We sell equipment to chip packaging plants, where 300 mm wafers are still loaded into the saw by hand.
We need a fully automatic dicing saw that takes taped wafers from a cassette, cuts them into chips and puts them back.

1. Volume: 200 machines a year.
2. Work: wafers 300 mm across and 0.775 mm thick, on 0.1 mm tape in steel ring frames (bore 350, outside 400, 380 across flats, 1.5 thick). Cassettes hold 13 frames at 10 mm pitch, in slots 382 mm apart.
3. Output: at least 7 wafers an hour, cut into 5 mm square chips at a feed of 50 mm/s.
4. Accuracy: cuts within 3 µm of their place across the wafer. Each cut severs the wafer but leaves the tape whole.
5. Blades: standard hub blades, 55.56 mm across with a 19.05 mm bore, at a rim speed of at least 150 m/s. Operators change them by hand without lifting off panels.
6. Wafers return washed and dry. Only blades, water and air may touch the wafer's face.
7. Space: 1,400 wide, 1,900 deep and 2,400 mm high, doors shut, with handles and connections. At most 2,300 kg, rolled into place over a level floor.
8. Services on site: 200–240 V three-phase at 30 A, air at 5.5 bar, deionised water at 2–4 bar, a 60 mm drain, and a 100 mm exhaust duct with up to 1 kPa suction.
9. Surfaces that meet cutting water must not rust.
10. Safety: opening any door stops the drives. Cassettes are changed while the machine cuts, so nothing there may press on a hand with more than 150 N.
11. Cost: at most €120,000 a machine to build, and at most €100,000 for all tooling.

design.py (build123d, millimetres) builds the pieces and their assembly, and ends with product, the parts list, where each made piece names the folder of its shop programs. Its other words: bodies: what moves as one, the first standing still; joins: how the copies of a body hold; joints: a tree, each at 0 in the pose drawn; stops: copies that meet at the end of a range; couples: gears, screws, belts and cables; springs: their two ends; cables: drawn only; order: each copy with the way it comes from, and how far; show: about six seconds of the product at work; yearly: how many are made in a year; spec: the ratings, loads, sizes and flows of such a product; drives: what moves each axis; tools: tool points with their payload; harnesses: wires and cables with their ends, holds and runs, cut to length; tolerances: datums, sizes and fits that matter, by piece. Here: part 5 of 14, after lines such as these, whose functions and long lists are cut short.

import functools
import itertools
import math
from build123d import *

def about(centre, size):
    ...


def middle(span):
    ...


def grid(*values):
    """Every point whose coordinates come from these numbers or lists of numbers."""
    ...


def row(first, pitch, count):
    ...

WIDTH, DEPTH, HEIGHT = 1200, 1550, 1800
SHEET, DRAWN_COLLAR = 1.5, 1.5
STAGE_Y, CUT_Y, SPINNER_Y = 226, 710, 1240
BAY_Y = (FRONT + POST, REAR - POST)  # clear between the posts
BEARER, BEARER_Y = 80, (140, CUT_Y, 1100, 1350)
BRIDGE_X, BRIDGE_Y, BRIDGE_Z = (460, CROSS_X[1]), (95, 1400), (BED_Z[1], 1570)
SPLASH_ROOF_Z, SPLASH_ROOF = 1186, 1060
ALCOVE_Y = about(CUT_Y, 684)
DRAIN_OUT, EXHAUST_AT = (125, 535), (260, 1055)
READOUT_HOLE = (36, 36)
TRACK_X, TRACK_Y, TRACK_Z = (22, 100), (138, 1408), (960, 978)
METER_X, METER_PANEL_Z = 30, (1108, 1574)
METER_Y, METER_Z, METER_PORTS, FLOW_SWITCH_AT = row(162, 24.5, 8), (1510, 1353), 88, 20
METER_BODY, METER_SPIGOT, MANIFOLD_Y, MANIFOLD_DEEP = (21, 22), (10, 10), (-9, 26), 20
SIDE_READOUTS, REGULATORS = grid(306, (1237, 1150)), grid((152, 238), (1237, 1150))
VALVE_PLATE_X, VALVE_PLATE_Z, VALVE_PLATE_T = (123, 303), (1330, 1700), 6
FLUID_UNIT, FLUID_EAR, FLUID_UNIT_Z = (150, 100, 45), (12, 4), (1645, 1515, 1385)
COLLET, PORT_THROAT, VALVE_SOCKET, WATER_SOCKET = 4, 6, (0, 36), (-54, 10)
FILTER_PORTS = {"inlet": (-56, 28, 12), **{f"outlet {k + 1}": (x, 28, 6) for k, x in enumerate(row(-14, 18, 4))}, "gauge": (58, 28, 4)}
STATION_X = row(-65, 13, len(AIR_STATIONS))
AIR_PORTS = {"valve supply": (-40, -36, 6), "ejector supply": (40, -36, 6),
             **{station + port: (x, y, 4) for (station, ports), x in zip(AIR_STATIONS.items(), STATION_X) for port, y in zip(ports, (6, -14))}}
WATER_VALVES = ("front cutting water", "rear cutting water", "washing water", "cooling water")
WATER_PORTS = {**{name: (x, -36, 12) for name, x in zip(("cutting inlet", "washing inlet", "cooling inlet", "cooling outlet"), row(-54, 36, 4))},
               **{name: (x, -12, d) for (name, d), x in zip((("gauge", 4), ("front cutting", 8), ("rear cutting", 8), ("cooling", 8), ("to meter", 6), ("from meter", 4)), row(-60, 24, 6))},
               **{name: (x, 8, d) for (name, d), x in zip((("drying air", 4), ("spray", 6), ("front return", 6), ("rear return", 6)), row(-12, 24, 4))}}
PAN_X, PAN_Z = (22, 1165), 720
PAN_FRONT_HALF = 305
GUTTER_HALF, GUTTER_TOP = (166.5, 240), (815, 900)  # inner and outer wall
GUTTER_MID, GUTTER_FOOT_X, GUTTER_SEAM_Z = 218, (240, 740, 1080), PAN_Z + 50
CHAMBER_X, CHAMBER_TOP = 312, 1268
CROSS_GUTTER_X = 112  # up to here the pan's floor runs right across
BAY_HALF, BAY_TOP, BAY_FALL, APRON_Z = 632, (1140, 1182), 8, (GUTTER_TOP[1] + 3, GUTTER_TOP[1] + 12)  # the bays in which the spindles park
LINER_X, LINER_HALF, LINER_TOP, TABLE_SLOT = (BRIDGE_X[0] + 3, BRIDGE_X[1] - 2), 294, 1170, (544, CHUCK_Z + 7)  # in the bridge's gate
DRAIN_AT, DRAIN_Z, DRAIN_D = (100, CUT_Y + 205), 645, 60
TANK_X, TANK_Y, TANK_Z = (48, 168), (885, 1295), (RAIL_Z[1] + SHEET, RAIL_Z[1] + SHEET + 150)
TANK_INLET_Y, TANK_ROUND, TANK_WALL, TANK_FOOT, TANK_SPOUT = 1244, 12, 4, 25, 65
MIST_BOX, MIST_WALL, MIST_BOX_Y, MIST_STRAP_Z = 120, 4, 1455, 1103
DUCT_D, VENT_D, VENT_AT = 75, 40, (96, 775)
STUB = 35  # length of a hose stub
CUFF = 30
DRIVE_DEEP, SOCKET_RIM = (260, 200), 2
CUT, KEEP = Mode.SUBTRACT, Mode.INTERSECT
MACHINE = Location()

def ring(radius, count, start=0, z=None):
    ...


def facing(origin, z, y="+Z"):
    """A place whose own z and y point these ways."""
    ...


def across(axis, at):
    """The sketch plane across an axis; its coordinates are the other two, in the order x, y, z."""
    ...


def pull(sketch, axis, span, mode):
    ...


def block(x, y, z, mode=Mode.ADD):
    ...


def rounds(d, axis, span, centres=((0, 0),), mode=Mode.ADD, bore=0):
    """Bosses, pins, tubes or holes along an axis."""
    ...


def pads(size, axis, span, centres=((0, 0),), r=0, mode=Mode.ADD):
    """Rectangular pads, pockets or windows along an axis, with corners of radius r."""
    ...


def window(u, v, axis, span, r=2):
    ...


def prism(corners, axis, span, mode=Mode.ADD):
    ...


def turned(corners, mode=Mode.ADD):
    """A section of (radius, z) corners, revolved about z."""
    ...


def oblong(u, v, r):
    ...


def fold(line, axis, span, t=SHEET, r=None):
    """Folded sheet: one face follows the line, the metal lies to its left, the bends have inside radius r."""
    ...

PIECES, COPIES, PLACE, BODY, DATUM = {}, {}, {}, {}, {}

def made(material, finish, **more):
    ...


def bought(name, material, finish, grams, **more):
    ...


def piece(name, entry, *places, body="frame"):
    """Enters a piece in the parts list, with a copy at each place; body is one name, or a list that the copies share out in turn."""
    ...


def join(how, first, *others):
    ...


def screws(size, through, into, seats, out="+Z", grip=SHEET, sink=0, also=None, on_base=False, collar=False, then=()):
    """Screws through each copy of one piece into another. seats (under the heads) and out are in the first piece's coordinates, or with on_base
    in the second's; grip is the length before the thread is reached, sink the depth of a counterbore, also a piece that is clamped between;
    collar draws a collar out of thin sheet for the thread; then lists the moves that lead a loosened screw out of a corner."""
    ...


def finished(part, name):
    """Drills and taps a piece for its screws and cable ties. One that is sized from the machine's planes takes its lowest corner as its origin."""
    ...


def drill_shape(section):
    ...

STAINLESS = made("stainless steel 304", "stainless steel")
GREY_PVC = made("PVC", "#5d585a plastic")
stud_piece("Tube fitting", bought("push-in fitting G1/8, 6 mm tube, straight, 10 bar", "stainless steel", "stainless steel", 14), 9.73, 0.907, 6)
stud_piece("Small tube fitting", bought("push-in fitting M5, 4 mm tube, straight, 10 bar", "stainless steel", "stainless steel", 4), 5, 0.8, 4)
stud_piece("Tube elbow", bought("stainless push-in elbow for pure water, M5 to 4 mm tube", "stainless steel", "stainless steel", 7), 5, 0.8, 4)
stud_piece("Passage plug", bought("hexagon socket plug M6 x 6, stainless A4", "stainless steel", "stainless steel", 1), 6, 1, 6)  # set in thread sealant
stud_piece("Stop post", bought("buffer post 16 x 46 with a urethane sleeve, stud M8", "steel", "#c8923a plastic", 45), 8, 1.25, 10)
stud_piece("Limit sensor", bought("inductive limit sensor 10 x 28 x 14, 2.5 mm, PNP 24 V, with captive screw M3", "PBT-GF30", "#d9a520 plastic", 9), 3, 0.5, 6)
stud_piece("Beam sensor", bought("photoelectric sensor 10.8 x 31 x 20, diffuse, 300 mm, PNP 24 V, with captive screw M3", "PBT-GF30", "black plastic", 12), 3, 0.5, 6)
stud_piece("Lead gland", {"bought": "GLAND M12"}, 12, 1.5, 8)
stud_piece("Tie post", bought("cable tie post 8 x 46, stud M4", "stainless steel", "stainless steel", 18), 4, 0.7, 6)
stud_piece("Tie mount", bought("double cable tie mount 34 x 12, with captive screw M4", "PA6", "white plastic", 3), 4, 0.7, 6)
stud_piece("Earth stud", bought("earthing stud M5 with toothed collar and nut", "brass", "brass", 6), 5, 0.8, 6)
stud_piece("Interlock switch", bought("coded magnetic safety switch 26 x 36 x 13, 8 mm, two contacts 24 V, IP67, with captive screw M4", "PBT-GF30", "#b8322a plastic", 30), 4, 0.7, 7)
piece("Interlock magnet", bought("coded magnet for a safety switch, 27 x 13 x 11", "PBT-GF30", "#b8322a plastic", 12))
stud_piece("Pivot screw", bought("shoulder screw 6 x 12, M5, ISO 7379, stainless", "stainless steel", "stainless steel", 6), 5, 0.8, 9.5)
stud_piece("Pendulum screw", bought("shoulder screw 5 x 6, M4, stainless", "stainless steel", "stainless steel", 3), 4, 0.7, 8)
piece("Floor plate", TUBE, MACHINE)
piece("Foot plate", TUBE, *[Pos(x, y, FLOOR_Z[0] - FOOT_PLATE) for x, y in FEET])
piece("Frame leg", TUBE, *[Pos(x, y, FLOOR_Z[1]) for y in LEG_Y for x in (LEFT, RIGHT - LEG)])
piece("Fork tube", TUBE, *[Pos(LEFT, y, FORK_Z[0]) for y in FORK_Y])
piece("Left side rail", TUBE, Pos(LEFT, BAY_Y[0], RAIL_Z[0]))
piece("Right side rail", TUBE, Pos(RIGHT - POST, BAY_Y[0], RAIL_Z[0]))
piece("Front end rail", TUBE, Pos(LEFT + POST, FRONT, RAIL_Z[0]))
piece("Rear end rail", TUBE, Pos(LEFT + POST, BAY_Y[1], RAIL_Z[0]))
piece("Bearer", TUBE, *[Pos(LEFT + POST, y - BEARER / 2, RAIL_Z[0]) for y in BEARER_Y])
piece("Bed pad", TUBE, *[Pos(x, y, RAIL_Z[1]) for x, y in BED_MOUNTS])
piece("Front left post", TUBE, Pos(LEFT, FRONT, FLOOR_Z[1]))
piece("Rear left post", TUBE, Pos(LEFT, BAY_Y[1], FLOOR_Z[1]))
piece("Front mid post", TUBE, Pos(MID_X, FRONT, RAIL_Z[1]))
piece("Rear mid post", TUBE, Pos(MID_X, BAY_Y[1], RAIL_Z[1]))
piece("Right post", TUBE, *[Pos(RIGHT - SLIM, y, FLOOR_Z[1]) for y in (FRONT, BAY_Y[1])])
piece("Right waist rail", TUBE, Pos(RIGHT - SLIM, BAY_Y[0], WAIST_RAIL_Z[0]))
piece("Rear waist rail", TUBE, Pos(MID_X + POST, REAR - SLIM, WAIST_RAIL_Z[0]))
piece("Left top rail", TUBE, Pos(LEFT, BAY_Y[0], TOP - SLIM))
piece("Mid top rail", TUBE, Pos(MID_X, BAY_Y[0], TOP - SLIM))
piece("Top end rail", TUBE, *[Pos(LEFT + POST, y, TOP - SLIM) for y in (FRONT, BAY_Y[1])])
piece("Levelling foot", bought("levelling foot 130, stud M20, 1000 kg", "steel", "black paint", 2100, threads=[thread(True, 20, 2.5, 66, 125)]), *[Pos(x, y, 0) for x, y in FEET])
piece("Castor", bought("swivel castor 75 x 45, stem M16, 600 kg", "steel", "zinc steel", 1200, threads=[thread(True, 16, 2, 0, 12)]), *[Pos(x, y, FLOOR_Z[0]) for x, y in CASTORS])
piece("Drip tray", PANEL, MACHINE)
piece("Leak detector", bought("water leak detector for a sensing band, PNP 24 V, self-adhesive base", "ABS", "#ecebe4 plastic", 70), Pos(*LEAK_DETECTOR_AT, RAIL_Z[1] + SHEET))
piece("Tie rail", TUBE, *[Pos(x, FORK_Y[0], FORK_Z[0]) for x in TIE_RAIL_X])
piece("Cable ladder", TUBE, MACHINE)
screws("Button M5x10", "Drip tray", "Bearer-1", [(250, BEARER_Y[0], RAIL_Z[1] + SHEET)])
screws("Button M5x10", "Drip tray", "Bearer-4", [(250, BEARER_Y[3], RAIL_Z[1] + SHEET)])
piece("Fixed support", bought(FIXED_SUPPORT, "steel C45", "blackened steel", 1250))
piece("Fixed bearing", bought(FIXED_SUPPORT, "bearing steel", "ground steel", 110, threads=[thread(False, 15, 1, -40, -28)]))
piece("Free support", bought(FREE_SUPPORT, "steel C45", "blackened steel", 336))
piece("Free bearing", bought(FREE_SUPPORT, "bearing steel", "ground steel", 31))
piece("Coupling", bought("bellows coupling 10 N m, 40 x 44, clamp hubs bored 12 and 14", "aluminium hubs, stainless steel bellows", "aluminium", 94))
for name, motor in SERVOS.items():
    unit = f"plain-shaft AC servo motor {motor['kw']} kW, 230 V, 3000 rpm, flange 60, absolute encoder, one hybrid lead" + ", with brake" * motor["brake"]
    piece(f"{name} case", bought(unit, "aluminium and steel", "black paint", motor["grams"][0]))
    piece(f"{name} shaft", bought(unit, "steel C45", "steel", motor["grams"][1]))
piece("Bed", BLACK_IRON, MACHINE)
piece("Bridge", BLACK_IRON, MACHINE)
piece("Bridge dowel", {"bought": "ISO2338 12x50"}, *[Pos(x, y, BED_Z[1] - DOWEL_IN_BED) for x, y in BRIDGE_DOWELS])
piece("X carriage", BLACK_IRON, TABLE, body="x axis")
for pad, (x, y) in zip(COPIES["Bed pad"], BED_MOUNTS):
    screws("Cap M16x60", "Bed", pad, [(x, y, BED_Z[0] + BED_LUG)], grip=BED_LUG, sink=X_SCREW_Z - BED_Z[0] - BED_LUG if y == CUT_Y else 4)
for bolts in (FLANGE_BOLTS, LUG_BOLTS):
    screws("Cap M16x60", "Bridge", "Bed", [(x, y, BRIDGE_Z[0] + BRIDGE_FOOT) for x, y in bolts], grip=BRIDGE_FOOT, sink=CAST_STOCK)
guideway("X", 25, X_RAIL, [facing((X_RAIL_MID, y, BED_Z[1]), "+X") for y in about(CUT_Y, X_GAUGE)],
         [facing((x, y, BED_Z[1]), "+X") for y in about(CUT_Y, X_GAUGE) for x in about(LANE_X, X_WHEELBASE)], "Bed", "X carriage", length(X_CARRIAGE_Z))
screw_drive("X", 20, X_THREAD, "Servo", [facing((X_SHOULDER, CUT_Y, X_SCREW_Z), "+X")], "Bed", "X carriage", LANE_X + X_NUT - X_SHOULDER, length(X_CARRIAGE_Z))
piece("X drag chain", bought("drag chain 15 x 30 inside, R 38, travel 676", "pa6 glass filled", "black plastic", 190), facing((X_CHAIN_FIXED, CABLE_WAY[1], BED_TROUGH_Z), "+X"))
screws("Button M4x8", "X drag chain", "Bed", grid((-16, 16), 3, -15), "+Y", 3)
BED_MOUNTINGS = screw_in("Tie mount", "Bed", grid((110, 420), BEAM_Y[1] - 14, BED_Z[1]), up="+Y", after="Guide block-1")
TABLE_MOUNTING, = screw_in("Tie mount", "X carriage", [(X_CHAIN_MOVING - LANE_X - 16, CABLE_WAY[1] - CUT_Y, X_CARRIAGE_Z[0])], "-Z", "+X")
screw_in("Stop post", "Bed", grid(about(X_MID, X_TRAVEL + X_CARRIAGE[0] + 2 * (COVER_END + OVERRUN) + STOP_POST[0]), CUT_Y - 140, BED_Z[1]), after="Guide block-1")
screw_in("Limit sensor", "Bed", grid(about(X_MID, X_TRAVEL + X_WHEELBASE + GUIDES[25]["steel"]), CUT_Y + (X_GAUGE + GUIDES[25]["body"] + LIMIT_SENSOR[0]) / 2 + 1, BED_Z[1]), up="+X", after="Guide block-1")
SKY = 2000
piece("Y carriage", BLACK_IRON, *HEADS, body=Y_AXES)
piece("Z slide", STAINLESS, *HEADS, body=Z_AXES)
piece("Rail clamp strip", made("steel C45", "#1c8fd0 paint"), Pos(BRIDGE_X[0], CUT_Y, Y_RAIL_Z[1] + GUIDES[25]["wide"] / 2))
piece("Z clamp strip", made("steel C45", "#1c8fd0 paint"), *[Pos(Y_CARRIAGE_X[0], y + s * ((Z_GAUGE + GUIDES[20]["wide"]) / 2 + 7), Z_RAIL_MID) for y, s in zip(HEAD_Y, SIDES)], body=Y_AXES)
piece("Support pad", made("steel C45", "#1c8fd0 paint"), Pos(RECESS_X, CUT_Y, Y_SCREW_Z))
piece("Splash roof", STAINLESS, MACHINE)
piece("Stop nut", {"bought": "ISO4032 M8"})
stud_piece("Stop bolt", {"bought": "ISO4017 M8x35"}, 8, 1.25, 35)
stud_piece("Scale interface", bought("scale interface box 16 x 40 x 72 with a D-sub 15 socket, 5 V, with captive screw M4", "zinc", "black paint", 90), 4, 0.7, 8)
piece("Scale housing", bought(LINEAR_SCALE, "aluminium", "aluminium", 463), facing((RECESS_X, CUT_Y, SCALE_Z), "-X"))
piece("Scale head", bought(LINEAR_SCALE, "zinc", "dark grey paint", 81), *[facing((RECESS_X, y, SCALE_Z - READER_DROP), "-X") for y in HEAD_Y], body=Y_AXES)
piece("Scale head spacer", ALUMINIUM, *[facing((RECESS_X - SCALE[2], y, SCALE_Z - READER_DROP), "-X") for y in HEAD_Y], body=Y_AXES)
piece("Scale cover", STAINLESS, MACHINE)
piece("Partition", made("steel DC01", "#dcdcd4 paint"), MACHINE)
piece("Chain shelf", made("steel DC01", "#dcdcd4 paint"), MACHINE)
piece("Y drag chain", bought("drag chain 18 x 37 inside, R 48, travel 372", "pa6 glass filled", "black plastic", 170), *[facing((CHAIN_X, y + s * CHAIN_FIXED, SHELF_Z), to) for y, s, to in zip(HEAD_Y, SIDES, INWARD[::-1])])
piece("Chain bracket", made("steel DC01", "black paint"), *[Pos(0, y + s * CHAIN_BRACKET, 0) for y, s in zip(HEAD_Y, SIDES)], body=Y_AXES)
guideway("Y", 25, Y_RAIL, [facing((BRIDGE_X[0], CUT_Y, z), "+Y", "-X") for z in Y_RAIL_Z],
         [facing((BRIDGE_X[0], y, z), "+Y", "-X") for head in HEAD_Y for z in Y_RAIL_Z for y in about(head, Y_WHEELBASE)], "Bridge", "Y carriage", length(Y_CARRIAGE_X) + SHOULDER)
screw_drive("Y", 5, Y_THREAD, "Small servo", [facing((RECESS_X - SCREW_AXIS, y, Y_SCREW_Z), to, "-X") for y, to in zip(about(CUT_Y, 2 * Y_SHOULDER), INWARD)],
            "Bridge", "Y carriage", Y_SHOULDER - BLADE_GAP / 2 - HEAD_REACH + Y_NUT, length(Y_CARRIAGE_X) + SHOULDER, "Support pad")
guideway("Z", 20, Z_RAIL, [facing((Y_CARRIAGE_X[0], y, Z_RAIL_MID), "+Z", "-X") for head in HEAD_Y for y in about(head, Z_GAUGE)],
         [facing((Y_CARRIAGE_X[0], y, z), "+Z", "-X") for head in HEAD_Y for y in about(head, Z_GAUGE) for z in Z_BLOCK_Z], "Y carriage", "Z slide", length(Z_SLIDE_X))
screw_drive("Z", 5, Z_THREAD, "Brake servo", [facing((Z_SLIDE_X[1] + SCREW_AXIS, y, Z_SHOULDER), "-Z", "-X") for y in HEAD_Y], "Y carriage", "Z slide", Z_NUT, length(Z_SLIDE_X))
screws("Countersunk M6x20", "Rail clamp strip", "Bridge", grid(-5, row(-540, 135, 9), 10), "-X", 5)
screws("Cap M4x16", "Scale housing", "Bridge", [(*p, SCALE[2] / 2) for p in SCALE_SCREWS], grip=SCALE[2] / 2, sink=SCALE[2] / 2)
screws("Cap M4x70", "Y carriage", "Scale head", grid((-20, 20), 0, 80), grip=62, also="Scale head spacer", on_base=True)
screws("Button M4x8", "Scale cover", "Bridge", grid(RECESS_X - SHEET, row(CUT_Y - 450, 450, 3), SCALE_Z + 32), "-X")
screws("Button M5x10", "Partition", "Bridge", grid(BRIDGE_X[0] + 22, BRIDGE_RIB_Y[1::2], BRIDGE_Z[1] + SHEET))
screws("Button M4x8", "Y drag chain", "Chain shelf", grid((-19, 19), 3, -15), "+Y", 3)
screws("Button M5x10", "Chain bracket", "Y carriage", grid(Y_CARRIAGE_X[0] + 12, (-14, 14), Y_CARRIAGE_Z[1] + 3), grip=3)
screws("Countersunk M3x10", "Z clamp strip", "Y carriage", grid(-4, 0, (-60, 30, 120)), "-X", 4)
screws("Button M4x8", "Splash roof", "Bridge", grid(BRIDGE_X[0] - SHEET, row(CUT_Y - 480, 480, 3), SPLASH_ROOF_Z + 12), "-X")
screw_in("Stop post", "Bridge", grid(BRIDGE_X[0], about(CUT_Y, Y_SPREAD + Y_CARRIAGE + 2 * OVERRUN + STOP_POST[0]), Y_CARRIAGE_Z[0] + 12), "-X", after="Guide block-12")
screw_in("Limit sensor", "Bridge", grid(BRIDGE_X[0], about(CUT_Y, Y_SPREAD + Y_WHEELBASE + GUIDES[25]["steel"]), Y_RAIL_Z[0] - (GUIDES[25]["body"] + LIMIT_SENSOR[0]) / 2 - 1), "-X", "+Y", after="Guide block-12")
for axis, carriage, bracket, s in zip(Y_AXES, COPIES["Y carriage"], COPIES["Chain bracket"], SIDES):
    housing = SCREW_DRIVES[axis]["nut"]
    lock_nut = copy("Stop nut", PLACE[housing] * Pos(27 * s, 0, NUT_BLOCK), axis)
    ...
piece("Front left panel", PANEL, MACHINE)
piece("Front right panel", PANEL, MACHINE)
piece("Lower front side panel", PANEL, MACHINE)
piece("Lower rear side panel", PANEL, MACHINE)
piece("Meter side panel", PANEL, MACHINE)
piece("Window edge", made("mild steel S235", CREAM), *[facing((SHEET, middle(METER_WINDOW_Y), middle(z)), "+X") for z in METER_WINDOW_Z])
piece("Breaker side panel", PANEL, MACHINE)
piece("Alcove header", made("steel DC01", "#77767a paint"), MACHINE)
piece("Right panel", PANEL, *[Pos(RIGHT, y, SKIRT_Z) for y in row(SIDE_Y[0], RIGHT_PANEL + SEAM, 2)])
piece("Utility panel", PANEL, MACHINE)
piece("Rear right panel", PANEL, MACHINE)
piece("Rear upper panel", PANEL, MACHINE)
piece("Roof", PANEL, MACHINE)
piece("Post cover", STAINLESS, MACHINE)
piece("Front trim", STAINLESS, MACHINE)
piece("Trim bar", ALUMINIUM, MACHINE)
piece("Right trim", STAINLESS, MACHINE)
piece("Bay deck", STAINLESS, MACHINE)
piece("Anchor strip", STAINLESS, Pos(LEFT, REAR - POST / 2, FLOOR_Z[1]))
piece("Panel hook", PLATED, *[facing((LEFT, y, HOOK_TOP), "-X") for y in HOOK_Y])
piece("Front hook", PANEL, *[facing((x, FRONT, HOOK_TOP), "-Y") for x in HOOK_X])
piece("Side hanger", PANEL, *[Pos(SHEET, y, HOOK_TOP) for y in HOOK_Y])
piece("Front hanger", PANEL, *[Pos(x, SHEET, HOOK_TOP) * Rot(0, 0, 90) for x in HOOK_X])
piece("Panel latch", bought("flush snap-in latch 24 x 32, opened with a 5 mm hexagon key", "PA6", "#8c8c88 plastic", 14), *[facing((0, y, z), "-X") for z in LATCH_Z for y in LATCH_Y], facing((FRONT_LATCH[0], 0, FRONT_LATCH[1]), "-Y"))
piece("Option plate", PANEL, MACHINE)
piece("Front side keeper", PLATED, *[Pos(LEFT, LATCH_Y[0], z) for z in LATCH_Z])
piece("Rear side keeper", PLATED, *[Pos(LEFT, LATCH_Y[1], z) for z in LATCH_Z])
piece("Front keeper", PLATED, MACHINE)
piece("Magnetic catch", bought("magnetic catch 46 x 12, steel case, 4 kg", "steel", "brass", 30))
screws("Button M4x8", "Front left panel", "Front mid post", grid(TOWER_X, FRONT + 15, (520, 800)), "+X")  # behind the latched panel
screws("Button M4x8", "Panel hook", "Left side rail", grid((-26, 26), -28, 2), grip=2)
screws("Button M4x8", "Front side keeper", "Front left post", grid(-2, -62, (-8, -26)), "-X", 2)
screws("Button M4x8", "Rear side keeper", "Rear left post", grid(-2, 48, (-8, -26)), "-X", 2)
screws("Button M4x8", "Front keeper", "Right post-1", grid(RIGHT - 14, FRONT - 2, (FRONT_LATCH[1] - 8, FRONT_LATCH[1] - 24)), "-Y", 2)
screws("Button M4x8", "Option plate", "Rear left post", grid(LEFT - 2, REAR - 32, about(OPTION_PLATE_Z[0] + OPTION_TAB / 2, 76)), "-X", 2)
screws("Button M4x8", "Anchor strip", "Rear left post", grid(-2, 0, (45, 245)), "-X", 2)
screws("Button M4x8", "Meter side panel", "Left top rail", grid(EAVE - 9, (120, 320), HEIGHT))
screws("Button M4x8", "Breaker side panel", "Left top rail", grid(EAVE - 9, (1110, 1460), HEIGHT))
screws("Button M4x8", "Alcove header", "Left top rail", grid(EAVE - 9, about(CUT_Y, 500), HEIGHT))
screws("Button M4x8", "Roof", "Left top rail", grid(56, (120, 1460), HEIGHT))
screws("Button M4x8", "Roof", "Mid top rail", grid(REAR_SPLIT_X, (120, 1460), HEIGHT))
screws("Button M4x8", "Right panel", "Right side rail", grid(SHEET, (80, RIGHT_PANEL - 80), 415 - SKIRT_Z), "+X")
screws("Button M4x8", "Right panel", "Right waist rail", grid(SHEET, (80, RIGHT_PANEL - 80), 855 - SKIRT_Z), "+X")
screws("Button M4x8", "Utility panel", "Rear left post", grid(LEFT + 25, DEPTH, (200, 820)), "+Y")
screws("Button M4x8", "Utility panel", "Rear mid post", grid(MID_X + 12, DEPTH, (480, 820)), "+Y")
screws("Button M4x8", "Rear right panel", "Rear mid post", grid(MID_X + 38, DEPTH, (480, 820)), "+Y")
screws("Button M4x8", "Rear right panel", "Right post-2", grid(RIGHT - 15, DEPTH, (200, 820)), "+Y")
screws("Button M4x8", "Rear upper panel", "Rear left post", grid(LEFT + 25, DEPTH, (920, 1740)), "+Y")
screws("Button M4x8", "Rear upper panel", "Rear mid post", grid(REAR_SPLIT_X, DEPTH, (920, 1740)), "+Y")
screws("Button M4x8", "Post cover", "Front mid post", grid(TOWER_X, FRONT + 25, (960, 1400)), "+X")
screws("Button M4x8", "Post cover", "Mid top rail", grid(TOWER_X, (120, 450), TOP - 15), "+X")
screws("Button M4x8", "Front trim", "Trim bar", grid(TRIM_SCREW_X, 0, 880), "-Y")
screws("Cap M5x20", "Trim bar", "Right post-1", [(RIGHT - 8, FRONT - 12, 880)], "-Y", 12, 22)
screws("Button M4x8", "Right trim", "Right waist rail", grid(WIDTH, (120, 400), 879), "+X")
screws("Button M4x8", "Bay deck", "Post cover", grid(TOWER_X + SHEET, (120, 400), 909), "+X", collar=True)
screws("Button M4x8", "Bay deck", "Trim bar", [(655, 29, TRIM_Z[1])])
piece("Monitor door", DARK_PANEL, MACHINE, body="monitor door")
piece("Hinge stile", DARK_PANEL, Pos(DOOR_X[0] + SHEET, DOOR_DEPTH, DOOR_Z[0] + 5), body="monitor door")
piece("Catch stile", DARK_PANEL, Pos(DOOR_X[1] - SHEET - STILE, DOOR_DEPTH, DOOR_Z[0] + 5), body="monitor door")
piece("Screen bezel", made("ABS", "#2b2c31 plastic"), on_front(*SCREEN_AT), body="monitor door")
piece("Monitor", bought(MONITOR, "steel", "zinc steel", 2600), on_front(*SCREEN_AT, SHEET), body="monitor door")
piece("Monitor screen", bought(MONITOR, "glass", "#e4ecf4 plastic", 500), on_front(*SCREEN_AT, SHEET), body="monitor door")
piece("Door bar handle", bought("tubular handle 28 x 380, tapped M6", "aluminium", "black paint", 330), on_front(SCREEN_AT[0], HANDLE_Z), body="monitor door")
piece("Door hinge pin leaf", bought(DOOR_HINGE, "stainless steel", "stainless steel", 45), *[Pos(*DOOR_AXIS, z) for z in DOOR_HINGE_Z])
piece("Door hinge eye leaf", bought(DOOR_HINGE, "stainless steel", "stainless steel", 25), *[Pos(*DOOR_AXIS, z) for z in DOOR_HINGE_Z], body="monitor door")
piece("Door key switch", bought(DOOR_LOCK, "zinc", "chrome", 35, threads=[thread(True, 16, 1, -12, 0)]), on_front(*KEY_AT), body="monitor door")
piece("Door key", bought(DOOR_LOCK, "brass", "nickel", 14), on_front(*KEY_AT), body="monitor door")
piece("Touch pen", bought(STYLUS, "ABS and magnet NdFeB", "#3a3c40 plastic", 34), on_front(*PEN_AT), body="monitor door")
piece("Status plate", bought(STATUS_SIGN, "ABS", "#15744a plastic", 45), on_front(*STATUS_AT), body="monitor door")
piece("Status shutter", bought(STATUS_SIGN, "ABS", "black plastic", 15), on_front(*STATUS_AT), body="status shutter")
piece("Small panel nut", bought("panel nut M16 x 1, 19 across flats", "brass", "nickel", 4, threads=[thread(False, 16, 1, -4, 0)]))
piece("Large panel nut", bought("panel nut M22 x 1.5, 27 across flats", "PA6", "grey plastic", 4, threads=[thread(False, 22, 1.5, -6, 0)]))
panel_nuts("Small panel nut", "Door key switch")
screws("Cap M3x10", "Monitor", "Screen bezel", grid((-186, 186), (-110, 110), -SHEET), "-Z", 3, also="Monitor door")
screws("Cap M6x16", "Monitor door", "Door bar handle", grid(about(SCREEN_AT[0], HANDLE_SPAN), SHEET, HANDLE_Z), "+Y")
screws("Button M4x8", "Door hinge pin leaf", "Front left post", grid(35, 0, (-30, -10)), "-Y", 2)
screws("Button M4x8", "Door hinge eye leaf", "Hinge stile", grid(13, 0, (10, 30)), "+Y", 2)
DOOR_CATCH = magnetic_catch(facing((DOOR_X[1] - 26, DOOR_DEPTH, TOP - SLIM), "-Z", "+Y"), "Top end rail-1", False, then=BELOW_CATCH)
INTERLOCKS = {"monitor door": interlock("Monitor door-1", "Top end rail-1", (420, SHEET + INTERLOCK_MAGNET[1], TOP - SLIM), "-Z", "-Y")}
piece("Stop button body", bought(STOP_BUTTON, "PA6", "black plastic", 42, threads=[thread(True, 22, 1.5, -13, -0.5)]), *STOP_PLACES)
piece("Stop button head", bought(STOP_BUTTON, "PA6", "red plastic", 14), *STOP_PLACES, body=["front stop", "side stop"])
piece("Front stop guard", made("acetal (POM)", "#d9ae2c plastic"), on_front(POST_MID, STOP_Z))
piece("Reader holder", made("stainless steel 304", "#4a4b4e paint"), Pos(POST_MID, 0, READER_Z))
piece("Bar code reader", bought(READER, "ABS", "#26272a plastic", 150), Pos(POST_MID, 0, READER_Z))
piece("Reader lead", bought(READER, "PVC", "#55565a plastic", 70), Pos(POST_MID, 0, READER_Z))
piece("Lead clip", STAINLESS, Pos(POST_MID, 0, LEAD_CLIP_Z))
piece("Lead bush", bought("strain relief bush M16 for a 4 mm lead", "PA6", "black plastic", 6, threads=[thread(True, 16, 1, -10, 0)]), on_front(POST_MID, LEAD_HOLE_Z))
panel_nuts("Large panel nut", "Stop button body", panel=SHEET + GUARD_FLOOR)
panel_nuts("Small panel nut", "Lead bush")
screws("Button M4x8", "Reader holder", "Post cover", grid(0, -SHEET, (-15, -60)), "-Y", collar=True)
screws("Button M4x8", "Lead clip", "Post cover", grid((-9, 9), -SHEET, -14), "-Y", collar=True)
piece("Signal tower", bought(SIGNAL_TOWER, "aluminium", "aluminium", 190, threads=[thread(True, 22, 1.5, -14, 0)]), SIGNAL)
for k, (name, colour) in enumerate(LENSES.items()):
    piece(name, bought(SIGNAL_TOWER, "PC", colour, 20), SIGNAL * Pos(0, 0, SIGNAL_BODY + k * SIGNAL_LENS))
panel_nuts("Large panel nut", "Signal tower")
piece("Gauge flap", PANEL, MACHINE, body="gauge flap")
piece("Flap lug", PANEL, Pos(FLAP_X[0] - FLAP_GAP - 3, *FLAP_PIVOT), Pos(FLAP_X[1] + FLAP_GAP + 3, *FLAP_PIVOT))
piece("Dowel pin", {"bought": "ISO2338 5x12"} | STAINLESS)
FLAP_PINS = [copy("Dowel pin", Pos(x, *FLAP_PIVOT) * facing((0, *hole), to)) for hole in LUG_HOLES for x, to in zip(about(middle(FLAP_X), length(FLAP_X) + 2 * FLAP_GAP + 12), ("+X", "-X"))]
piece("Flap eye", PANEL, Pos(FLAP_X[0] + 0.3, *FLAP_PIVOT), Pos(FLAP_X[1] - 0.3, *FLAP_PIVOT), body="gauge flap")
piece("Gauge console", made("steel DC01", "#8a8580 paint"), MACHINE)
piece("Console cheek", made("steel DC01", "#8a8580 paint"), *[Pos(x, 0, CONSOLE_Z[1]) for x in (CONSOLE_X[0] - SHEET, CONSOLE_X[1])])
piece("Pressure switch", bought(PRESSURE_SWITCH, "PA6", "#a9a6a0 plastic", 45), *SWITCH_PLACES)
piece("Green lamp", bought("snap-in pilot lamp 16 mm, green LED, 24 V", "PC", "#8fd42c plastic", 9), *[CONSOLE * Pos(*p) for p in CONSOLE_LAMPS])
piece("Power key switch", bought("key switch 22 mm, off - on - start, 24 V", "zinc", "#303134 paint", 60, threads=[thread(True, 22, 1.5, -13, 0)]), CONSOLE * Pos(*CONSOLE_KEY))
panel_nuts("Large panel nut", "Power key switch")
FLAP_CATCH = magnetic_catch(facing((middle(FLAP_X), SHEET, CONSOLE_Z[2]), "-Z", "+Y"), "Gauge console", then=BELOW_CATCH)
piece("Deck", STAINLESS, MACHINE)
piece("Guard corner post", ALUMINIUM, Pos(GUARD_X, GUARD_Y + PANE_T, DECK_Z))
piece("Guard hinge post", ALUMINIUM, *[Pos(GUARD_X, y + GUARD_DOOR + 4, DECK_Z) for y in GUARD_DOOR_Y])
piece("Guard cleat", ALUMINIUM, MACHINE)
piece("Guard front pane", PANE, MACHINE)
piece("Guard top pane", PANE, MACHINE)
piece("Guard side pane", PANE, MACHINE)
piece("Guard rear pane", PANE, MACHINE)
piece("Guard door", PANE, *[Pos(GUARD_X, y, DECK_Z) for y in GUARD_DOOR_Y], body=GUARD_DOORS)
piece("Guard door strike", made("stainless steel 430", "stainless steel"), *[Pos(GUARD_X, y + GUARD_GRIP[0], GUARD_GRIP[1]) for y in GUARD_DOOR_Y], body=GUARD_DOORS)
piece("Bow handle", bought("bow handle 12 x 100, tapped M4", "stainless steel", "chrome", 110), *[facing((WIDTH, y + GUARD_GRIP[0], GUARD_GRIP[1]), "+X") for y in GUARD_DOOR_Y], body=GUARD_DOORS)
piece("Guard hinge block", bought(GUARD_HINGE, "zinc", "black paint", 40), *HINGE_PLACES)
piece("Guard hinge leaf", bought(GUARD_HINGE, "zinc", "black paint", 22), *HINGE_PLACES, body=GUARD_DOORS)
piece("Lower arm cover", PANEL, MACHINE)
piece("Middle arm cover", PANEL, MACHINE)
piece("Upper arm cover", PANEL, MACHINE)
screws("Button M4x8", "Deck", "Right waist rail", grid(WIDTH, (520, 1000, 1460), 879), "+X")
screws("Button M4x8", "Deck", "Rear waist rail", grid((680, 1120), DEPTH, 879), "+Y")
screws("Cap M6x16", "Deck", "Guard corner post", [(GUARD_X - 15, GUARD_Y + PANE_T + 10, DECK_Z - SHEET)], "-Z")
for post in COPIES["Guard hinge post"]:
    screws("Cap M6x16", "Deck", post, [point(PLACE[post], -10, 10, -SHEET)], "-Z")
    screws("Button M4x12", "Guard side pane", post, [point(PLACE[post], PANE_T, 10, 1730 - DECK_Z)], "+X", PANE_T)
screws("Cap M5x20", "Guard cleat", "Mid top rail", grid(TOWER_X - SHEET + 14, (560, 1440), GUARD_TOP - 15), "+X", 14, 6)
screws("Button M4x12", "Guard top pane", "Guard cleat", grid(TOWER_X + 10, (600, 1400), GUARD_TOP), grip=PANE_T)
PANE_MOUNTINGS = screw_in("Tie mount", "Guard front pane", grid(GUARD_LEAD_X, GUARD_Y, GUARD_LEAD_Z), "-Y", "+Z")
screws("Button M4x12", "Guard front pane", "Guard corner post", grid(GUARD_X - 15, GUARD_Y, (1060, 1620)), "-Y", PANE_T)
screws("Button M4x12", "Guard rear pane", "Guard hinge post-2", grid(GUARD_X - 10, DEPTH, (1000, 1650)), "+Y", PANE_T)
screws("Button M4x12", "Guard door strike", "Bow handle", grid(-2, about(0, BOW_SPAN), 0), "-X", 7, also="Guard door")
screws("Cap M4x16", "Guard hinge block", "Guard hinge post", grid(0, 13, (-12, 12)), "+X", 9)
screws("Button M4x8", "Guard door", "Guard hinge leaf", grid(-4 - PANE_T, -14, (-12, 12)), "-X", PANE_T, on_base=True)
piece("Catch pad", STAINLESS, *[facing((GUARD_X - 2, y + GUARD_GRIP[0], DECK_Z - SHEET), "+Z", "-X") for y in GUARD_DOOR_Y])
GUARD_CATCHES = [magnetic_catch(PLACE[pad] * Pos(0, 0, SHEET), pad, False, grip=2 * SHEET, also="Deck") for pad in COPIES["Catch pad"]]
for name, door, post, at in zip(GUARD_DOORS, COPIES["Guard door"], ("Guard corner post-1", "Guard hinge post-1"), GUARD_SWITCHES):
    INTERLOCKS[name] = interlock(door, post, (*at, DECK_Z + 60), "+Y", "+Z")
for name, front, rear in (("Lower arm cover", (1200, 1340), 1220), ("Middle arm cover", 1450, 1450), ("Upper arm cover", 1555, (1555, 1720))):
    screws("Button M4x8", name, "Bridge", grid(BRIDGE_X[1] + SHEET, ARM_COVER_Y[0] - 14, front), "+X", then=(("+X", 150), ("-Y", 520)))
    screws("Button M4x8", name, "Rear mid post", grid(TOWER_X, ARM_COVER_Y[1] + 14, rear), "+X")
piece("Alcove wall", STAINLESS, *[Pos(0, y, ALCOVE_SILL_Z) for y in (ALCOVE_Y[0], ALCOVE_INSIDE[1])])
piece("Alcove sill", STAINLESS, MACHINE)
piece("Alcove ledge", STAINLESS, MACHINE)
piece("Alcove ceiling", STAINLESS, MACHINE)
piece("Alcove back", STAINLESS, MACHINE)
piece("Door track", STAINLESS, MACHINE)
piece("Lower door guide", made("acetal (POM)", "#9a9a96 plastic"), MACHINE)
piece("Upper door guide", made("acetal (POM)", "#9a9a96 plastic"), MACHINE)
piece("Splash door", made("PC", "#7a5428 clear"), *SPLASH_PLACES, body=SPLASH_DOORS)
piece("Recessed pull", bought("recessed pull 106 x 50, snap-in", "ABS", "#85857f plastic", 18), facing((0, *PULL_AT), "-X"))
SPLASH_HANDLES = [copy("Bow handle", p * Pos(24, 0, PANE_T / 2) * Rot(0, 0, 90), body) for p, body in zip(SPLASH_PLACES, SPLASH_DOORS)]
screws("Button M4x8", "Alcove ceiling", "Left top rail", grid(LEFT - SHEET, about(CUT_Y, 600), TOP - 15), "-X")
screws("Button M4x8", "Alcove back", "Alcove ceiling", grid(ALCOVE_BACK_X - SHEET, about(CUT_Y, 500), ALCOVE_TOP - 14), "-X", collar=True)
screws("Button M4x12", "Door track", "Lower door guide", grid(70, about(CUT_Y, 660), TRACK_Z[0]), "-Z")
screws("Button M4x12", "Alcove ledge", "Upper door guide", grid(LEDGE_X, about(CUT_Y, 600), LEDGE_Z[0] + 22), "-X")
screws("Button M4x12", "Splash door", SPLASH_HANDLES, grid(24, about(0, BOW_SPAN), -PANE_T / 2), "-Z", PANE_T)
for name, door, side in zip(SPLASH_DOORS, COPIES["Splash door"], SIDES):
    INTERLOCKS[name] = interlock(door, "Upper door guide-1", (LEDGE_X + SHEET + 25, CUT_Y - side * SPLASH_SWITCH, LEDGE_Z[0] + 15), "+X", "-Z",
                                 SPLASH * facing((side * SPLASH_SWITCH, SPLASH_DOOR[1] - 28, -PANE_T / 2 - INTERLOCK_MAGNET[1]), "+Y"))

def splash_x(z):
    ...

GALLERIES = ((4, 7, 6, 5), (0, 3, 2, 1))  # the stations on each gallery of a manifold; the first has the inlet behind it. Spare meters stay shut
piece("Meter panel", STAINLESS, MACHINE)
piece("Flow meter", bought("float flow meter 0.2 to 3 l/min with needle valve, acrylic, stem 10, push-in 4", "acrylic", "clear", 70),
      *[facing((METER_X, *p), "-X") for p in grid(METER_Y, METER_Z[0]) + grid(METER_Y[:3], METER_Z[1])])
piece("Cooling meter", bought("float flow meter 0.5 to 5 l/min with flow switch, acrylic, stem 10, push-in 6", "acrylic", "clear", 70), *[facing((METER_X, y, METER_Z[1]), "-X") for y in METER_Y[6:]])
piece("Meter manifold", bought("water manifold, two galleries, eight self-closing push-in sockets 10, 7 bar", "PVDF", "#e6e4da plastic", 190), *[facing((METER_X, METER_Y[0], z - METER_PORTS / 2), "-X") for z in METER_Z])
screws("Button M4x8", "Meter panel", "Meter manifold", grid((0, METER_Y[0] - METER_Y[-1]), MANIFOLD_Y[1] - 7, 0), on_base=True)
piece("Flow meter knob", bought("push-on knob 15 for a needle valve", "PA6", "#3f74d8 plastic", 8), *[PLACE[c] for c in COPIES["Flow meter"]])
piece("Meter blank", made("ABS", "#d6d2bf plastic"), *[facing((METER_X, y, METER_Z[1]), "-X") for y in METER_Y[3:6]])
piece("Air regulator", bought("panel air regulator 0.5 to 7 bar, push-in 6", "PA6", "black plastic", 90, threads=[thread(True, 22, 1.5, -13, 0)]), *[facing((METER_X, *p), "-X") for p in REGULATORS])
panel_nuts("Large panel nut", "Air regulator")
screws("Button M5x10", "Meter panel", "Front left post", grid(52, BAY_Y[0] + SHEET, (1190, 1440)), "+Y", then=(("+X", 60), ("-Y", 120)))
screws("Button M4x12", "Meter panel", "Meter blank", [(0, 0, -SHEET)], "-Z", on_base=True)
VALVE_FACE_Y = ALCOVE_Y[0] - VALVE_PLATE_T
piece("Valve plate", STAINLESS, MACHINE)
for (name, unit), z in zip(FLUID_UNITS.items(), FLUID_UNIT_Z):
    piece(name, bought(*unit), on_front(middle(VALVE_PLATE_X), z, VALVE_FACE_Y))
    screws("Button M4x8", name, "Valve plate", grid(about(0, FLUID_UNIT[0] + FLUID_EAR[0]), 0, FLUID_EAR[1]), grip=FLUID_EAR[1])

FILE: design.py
def make_meter_panel():
    with BuildPart() as panel:
        fold([(METER_X + 20, ALCOVE_Y[0] - 14), (METER_X, ALCOVE_Y[0] - 14), (METER_X, BAY_Y[0]), (METER_X + 34, BAY_Y[0])], "Z", METER_PANEL_Z)
        through = (METER_X, METER_X + SHEET)
        rounds(12.5, "X", through, grid(METER_Y, [z + s * METER_PORTS / 2 for z in METER_Z for s in (-1, 1)]), CUT)
        rounds(10, "X", through, grid(METER_Y[6:], METER_Z[1] + FLOW_SWITCH_AT), CUT)
        rounds(22.3, "X", through, REGULATORS, CUT)
        pads(READOUT_HOLE, "X", through, SIDE_READOUTS, mode=CUT)
    return finished(panel, "Meter panel")


def flow_meter(outlet, valve):
    """A round-fronted body with a taper tube and a hexagon plug. The water enters by the stem below and leaves at the top."""
    (wide, deep), (stem, long), (low, high), axis = METER_BODY, METER_SPIGOT, about(0, METER_PORTS), 13
    with BuildPart() as meter:
        prism([(-wide / 2, 0), (wide / 2, 0), (wide / 2, deep, 7), (-wide / 2, deep, 7)], "Y", (low - 9, high + 7))
        block(about(0, wide), (low + 12, -12), (0, 3), CUT)
        with BuildSketch(across("Y", high + 7)) as plug:
            with Locations((0, axis)):
                RegularPolygon(8, 6, major_radius=False)
        pull(plug, "Y", (0, 5), Mode.ADD)
        add(drill_shape(((0, low - 4), (3.5, low - 4), (4.5, high + 4), (0, high + 4))).moved(facing((0, 0, axis), "+Y")), mode=CUT)
        for y, d, reach, bore in ((low, stem, long, PORT_THROAT), (high, 12, 16, outlet)):
            rounds(d, "Z", (-reach, 0), [(0, y)])
            rounds(bore, "Z", (-reach, axis), [(0, y)], CUT)
        pads((6, 0.6), "Z", (deep - 0.4, deep), grid(0, row(-22, 6, 11)), mode=CUT)  # scale
        if valve:
            rounds(18, "Z", (axis + 5, deep + 3), [(0, low)])
            with BuildSketch(Plane.XY.offset(deep + 3)):
                with Locations((0, low)):
                    RegularPolygon(8, 6, major_radius=False)
            extrude(amount=4)
            rounds(5, "Z", (deep + 7, deep + 17), [(0, low)])
        else:
            rounds(8, "Z", (-8, 0), [(0, FLOW_SWITCH_AT)])
    return meter.part


def make_flow_meter():
    return flow_meter(4, True)


def make_cooling_meter():
    return flow_meter(6, False)


def make_meter_manifold():
    with BuildPart() as bar:
        block((METER_Y[0] - METER_Y[-1] - 10, 10), MANIFOLD_Y, (-MANIFOLD_DEEP, -SHEET))
        for stations in GALLERIES:
            xs = [METER_Y[0] - METER_Y[k] for k in stations]
            rounds(METER_SPIGOT[0], "Z", (-METER_SPIGOT[1], 0), grid(xs, 0), CUT)
            rounds(PORT_THROAT, "Z", (-14, 0), grid(xs, 0), CUT)
            rounds(PORT_THROAT + 1, "X", (min(xs) - 4, max(xs) + 4), [(0, -14)], CUT)
            rounds(PORT_THROAT, "Z", (-MANIFOLD_DEEP, -14), [(xs[0], 0)], CUT)
    return finished(bar, "Meter manifold")


def make_flow_meter_knob():
    with BuildPart() as knob:
        rounds(13, "Z", (29, 41), [(0, -METER_PORTS / 2)])
        chamfer(knob.edges().group_by(Axis.Z)[-1], 1.5)
        rounds(5, "Z", (29, 39), [(0, -METER_PORTS / 2)], CUT)
    return knob.part


def make_meter_blank():
    with BuildPart() as blank:
        pads((24, 112), "Z", (0, 20), [(0, 2)], 1)
    return finished(blank, "Meter blank")


def make_air_regulator():
    with BuildPart() as regulator:
        turned([(0, -42), (10, -42), (10, -13), (11, -13), (11, 0), (17, 0), (17, 5), (14, 5), (13, 28, 2), (0, 28)])
        rounds(4, "Z", (9, 28), ring(14.5, 10), CUT)
        rounds(6.2, "Z", (-42, -30), grid(0, (-5, 5)), CUT)
    return regulator.part


def make_valve_plate():
    with BuildPart() as plate:
        prism(oblong(VALVE_PLATE_X, VALVE_PLATE_Z, 6), "Y", (VALVE_FACE_Y, ALCOVE_Y[0]))
    return finished(plate, "Valve plate")


def ears_and_ports(ports):
    """The mounting strap of a fluid unit, and the push-in collets on its front."""
    wide, _, deep = FLUID_UNIT
    pads((wide + 2 * FLUID_EAR[0], 30), "Z", (0, FLUID_EAR[1]), r=3)
    for x, y, tube in ports.values():
        rounds(tube + 5, "Z", (deep, deep + COLLET), [(x, y)])
        rounds(min(tube, PORT_THROAT), "Z", (deep - 12, deep + COLLET), [(x, y)], CUT)


def make_air_filter_unit():
    wide, high, deep = FLUID_UNIT
    with BuildPart() as unit:
        prism(oblong(about(0, wide), (6, high / 2), 3), "Z", (0, deep))
        for d, foot in ((36, -44), (28, -50), (10, -60)):  # two bowls with their drain cocks
            rounds(d, "Y", (foot, 6), grid((-48, -4), 25))
        ears_and_ports(FILTER_PORTS)
    return finished(unit, "Air filter unit")


def make_valve_terminal():
    wide, high, deep = FLUID_UNIT
    with BuildPart() as unit:
        pads((wide, high), "Z", (0, deep), r=3)
        pads((1, 50), "Z", (deep - 2, deep), [(middle(pair), -2) for pair in zip(STATION_X, STATION_X[1:])], mode=CUT)
        rounds(10, "Y", (-high / 2 - 10, -high / 2), grid(STATION_X[6:], deep / 2))  # silencers of the ejectors
        pads((40, 9), "Z", (deep - SOCKET_RIM, deep), [VALVE_SOCKET], 2, CUT)
        ears_and_ports(AIR_PORTS)
    return finished(unit, "Valve terminal")

def make_water_valve_block():
    wide, high, deep = FLUID_UNIT
    with BuildPart() as unit:
        prism(oblong(about(0, wide), (-high / 2, 22), 3), "Z", (0, deep))
        pads((28, 30), "Y", (22, high / 2), grid(row(-54, 36, len(WATER_VALVES)), deep / 2), 3)  # coils
        pads((14, 8), "Z", (deep - SOCKET_RIM, deep), [WATER_SOCKET], mode=CUT)
        ears_and_ports(WATER_PORTS)
    return finished(unit, "Water valve block")


# ---------------------------------------------------------------- cutting pan

piece("Pan front", STAINLESS, MACHINE)
piece("Pan end", STAINLESS, MACHINE)
piece("Front gutter", STAINLESS, MACHINE)
piece("Rear gutter", STAINLESS, MACHINE)
piece("Cross gutter", STAINLESS, MACHINE)
piece("Gutter lip", STAINLESS, *[Pos(CROSS_GUTTER_X, CUT_Y + side * (GUTTER_HALF[0] + SHEET / 2), GUTTER_SEAM_Z) for side in (-1, 1)])
piece("Front bay floor", STAINLESS, MACHINE)
piece("Rear bay floor", STAINLESS, MACHINE)
piece("Chamber liner", STAINLESS, MACHINE)
piece("Front chamber wall", STAINLESS, MACHINE)
piece("Rear chamber wall", STAINLESS, MACHINE)
piece("Chamber roof", STAINLESS, MACHINE)
piece("Drain sump", STAINLESS, Pos(*DRAIN_AT, PAN_Z))
piece("Sump floor", STAINLESS, Pos(*DRAIN_AT, DRAIN_Z - 40))
piece("Drain stub", STAINLESS, facing((DRAIN_AT[0], DRAIN_AT[1] + 30, DRAIN_Z), "+Y"))
piece("Duct stub", STAINLESS, facing((EXHAUST_AT[0], CUT_Y + PAN_FRONT_HALF, EXHAUST_AT[1]), "+Y"), facing((EXHAUST_AT[0], MIST_BOX_Y - MIST_BOX / 2, EXHAUST_AT[1]), "-Y"))
piece("Vent stub", STAINLESS, facing((VENT_AT[0], CUT_Y + GUTTER_HALF[1], VENT_AT[1]), "+Y"), facing((EXHAUST_AT[0] - MIST_BOX / 2, MIST_BOX_Y, EXHAUST_AT[1]), "-X"))
GUTTERS, CHAMBER_WALLS, BAY_FLOORS = [[f"{side} {name}" for side in ("Front", "Rear")] for name in ("gutter", "chamber wall", "bay floor")]
LAP_HALF, HOOD_SEAM_X = GUTTER_HALF[1] - SHEET, CHAMBER_X - 2 * SHEET - 0.5
APRON = [(LAP_HALF, GUTTER_TOP[1] - 20), (LAP_HALF, APRON_Z[0]), (PAN_FRONT_HALF, APRON_Z[1])]
join("weld", GUTTERS, "Pan front", "Pan end", "Cross gutter", "Gutter lip", BAY_FLOORS)  # TIG, leak tested
join("weld", "Cross gutter", "Pan front", "Gutter lip")
join("weld", "Chamber liner", BAY_FLOORS)
join("weld", "Chamber roof", CHAMBER_WALLS)
join("weld", "Drain sump", "Rear gutter", "Sump floor", "Drain stub")
join("weld", "Duct stub-1", "Rear chamber wall")
join("weld", "Vent stub-1", "Rear gutter")
for name, wall, side in zip(GUTTERS, CHAMBER_WALLS, (-1, 1)):  # walls and roof lift off as a hood; its seams and all these screws are bedded in sealant
    screws("Button M5x10", name, "Bed", grid(GUTTER_FOOT_X, CUT_Y + side * GUTTER_MID, PAN_Z + SHEET))
    screws("Button M4x8", wall, name, grid((130, 280), CUT_Y + side * (LAP_HALF - SHEET), GUTTER_TOP[1] - 11), (0, -side, 0), collar=True, then=(("+Z", 100), ("-X", 340)))


def make_pan_front():
    with BuildPart() as plate:
        pads((2 * PAN_FRONT_HALF, 234), "X", (PAN_X[0], PAN_X[0] + SHEET), [(CUT_Y, PAN_Z + 115)], 4)
    return finished(plate, "Pan front")


def make_pan_end():
    with BuildPart() as plate:
        prism(oblong(about(CUT_Y, 2 * GUTTER_HALF[1] + 4), (PAN_Z, GUTTER_TOP[1] + 2), 2), "X", (PAN_X[1] - SHEET, PAN_X[1]))
    return finished(plate, "Pan end")


def sided(side, line):
    """A line of (distance from the cutting centre, z), to the rear (1) or to the front (-1)."""
    return [(CUT_Y + side * y, z) for y, z in line][::side]


def gutter(side):
    inner, outer = GUTTER_HALF
    fold(sided(side, [(inner, GUTTER_SEAM_Z), (inner, PAN_Z), (outer, PAN_Z), (outer, GUTTER_TOP[1])]), "X", (PAN_X[0] + SHEET, PAN_X[1] - SHEET))
    block((0, CROSS_GUTTER_X), about(CUT_Y, 2 * inner + 4 * SHEET + 1), (0, SKY), CUT)


def make_cross_gutter():  # leads the front gutter's water under the bellows to the sump, on one level floor
    with BuildPart() as channel:
        fold([(PAN_X[0] + SHEET, PAN_Z), (CROSS_GUTTER_X, PAN_Z), (CROSS_GUTTER_X, GUTTER_TOP[0])], "Y", about(CUT_Y, 2 * GUTTER_HALF[0] + 4 * SHEET + 1))
    return finished(channel, "Cross gutter")


def make_gutter_lip():  # butt-welded on the inner wall, which is taller than the brake can fold
    with BuildPart() as lip:
        block((0, PAN_X[1] - SHEET - CROSS_GUTTER_X), about(0, SHEET), (0, GUTTER_TOP[0] - GUTTER_SEAM_Z))
    return lip.part


def make_front_gutter():
    with BuildPart() as channel:
        gutter(-1)
    return finished(channel, "Front gutter")


def make_rear_gutter():
    with BuildPart() as channel:
        gutter(1)
        pads((70, 50), "Z", (PAN_Z, PAN_Z + SHEET), [DRAIN_AT], 4, CUT)
        rounds(VENT_D - 4, "Y", about(CUT_Y + GUTTER_HALF[1], 6), [VENT_AT], CUT)
    return finished(channel, "Rear gutter")


def chamber_wall(side):
    """A side of the hood, with a wing that closes the spindle's bay on the left."""
    fold(sided(side, [*APRON, (PAN_FRONT_HALF, CHAMBER_TOP)]), "X", (PAN_X[0] + SHEET, HOOD_SEAM_X))
    under, over = TRACK_Z[0] - 6, 1060
    prism([(0, under), (TRACK_X[1] + 6, under, 4), (splash_x(over) + 10, over), (splash_x(CHAMBER_TOP) + 10, CHAMBER_TOP), (0, CHAMBER_TOP)], "Y", (0, DEPTH), CUT)
    inside, foot = PAN_FRONT_HALF - SHEET, APRON_Z[1] + SHEET + 0.5
    fold([(x, CUT_Y + side * y) for x, y in ((HOOD_SEAM_X, inside), (CHAMBER_X, inside), (CHAMBER_X, BAY_HALF))][::side], "Z", (foot + 2, BAY_TOP[1]))
    prism(sided(side, [(PAN_FRONT_HALF, foot), (BAY_HALF, foot), (BAY_HALF, foot + BAY_FALL)]), "X", (CHAMBER_X - SHEET, CHAMBER_X), CUT)


def bay_floor(name, side):
    """It falls toward the gutter, from under the parked spindle and from the side of the gate."""
    with BuildPart() as floor:
        fold(sided(side, [*APRON, (BAY_HALF - SHEET, APRON_Z[1] + BAY_FALL)]), "X", (HOOD_SEAM_X, LINER_X[1] - SHEET))
        inside = [(0, 0), (LINER_X[1], 0), (LINER_X[1], LINER_HALF, SHEET), (LINER_X[0], LINER_HALF, 2 * SHEET), (LINER_X[0], BAY_HALF, SHEET), (0, BAY_HALF)]
        prism([(x - SHEET, CUT_Y + side * (y - SHEET), *r) for x, y, *r in inside][::side], "Z", (0, SKY), KEEP)
    return finished(floor, name)


def make_front_bay_floor():
    return bay_floor("Front bay floor", -1)


def make_rear_bay_floor():
    return bay_floor("Rear bay floor", 1)


def make_chamber_liner():  # keeps the spray off the bridge and out of the handling lane; the exhaust draws air in by the table's slot
    half = [(LINER_X[1], LINER_HALF), (LINER_X[0], LINER_HALF), (LINER_X[0], BAY_HALF), (CHAMBER_X, BAY_HALF)]
    root, lip = LINER_TOP - 3 * SHEET, BRIDGE_X[0] - SHEET
    with BuildPart() as liner:
        fold([(x, CUT_Y - y) for x, y in half[::-1]] + [(x, CUT_Y + y) for x, y in half], "Z", (APRON_Z[0], BAY_TOP[1]))
        block((0, WIDTH), about(CUT_Y, 2 * LINER_HALF + 16), (LINER_TOP, SKY), CUT)
        for y in about(CUT_Y, 2 * BAY_HALF):  # for the leads of the limit sensors
            window(about(y, 2 * BAY_HALF - SPLASH_ROOF), (BAY_TOP[0], SKY), "X", (0, WIDTH), 10)
        window(about(CUT_Y, TABLE_SLOT[0]), (0, TABLE_SLOT[1]), "X", (0, WIDTH), 4)
        block((LINER_X[1] - 3 * SHEET, WIDTH), (0, DEPTH), (root, SKY), CUT)
        fold([(LINER_X[1], root), (LINER_X[1], LINER_TOP), (lip, LINER_TOP), (lip, SPLASH_ROOF_Z - 1)], "Y", about(CUT_Y, 2 * (LINER_HALF - 2 * SHEET) - 1))  # its ceiling; the corners are welded shut
    return finished(liner, "Chamber liner")


def make_front_chamber_wall():
    with BuildPart() as wall:
        chamber_wall(-1)
    return finished(wall, "Front chamber wall")


def make_rear_chamber_wall():
    with BuildPart() as wall:
        chamber_wall(1)
        rounds(DUCT_D - 4, "Y", about(CUT_Y + PAN_FRONT_HALF, 6), [EXHAUST_AT], CUT)
    return finished(wall, "Rear chamber wall")


def make_chamber_roof():
    with BuildPart() as roof:
        fold([(CHAMBER_X, 1150), (CHAMBER_X, CHAMBER_TOP), (256, CHAMBER_TOP)], "Y", about(CUT_Y, 2 * (PAN_FRONT_HALF - SHEET)))
    return finished(roof, "Chamber roof")


def make_drain_sump():
    drop = (DRAIN_Z - 40 - PAN_Z, 0)
    with BuildPart() as sump:
        pads((80, 60), "Z", drop, r=4)
        pads((76, 56), "Z", drop, r=2, mode=CUT)
        rounds(DRAIN_D - 4, "Y", (0, 30), [(0, DRAIN_Z - PAN_Z)], CUT)
    return sump.part


def make_sump_floor():
    with BuildPart() as floor:
        pads((80, 60), "Z", (-2, 0), r=4)
    return floor.part


def hose_stub(d, long=STUB, wall=2):
    with BuildPart() as stub:
        rounds(d, "Z", (0, long), bore=d - 2 * wall)
    return stub.part


def make_drain_stub():
    return hose_stub(DRAIN_D)


def make_duct_stub():
    return hose_stub(DUCT_D)


def make_vent_stub():
    return hose_stub(VENT_D)


# ---------------------------------------------------------------- drain tank, mist box and their hoses

ELBOW_REACH = 70
TANK_INLET, TANK_OUTLET = (DRAIN_AT[0] - middle(TANK_X), TANK_INLET_Y - middle(TANK_Y)), (DRAIN_OUT[0] - middle(TANK_X), DRAIN_OUT[1] - middle(TANK_Z))
MIST = Pos(EXHAUST_AT[0], MIST_BOX_Y, EXHAUST_AT[1])
piece("Drain tank", made("PVC", "#4b4447 plastic"), Pos(middle(TANK_X), middle(TANK_Y), middle(TANK_Z)))
piece("Tank foot", GREY_PVC, Pos(TANK_X[1], BEARER_Y[2], TANK_Z[0]))
piece("Tank elbow", bought("PVC elbow 60 with a heel inlet 40, spigot ends", "PVC", "#8d898b plastic", 260), Pos(DRAIN_AT[0], TANK_INLET_Y, DRAIN_Z))
piece("Mist box", STAINLESS, MIST)
piece("Mist box cap", STAINLESS, MIST * Pos(0, 0, 65), MIST * Pos(0, 0, -67))
piece("Mist box bracket", STAINLESS, MACHINE)
piece("Exhaust stub", STAINLESS, MIST * facing((0, MIST_BOX / 2, 0), "+Y"))
join("weld", "Drain tank", "Tank foot")  # hot gas
join("glue", "Tank elbow", "Drain tank")
join("weld", "Mist box", "Mist box cap", "Exhaust stub", "Duct stub-2", "Vent stub-2")
screws("Cap M5x20", "Tank foot", "Bearer-3", grid(22, (-20, 20), 12), grip=13.5, sink=TANK_FOOT - 12, also="Drip tray")
screws("Button M5x10", "Mist box bracket", "Rear left post", grid((34, 56), BAY_Y[1] - 3, MIST_STRAP_Z), "-Y", 3)
screws("Button M4x8", "Mist box bracket", "Mist box", [(EXHAUST_AT[0] - MIST_BOX / 2 - 3, BAY_Y[1] - 16, MIST_STRAP_Z)], "-X", 3)

ON_STUB = Pos(0, 0, STUB - CUFF)
ELBOW_MOUTH = facing((DRAIN_AT[0], TANK_INLET_Y - ELBOW_REACH + STUB, DRAIN_Z), "-Y")
ELBOW_HEEL = facing((DRAIN_AT[0], TANK_INLET_Y + ELBOW_REACH - STUB, DRAIN_Z), "+Y")

HOSES = {  # bore, grams, the stubs at its ends
    "Drain hose": (DRAIN_D, 190, [("Drain stub-1", PLACE["Drain stub-1"]), ("Tank elbow-1", ELBOW_MOUTH)]),
    "Mist duct hose": (DUCT_D, 330, [(c, PLACE[c]) for c in COPIES["Duct stub"]]),
    "Vent hose": (VENT_D, 340, [(c, PLACE[c]) for c in COPIES["Vent stub"]]),
}
CLIPS, CLIPS_OF = {DRAIN_D: "Drain hose clip", DUCT_D: "Duct hose clip", VENT_D: "Vent hose clip"}, {}
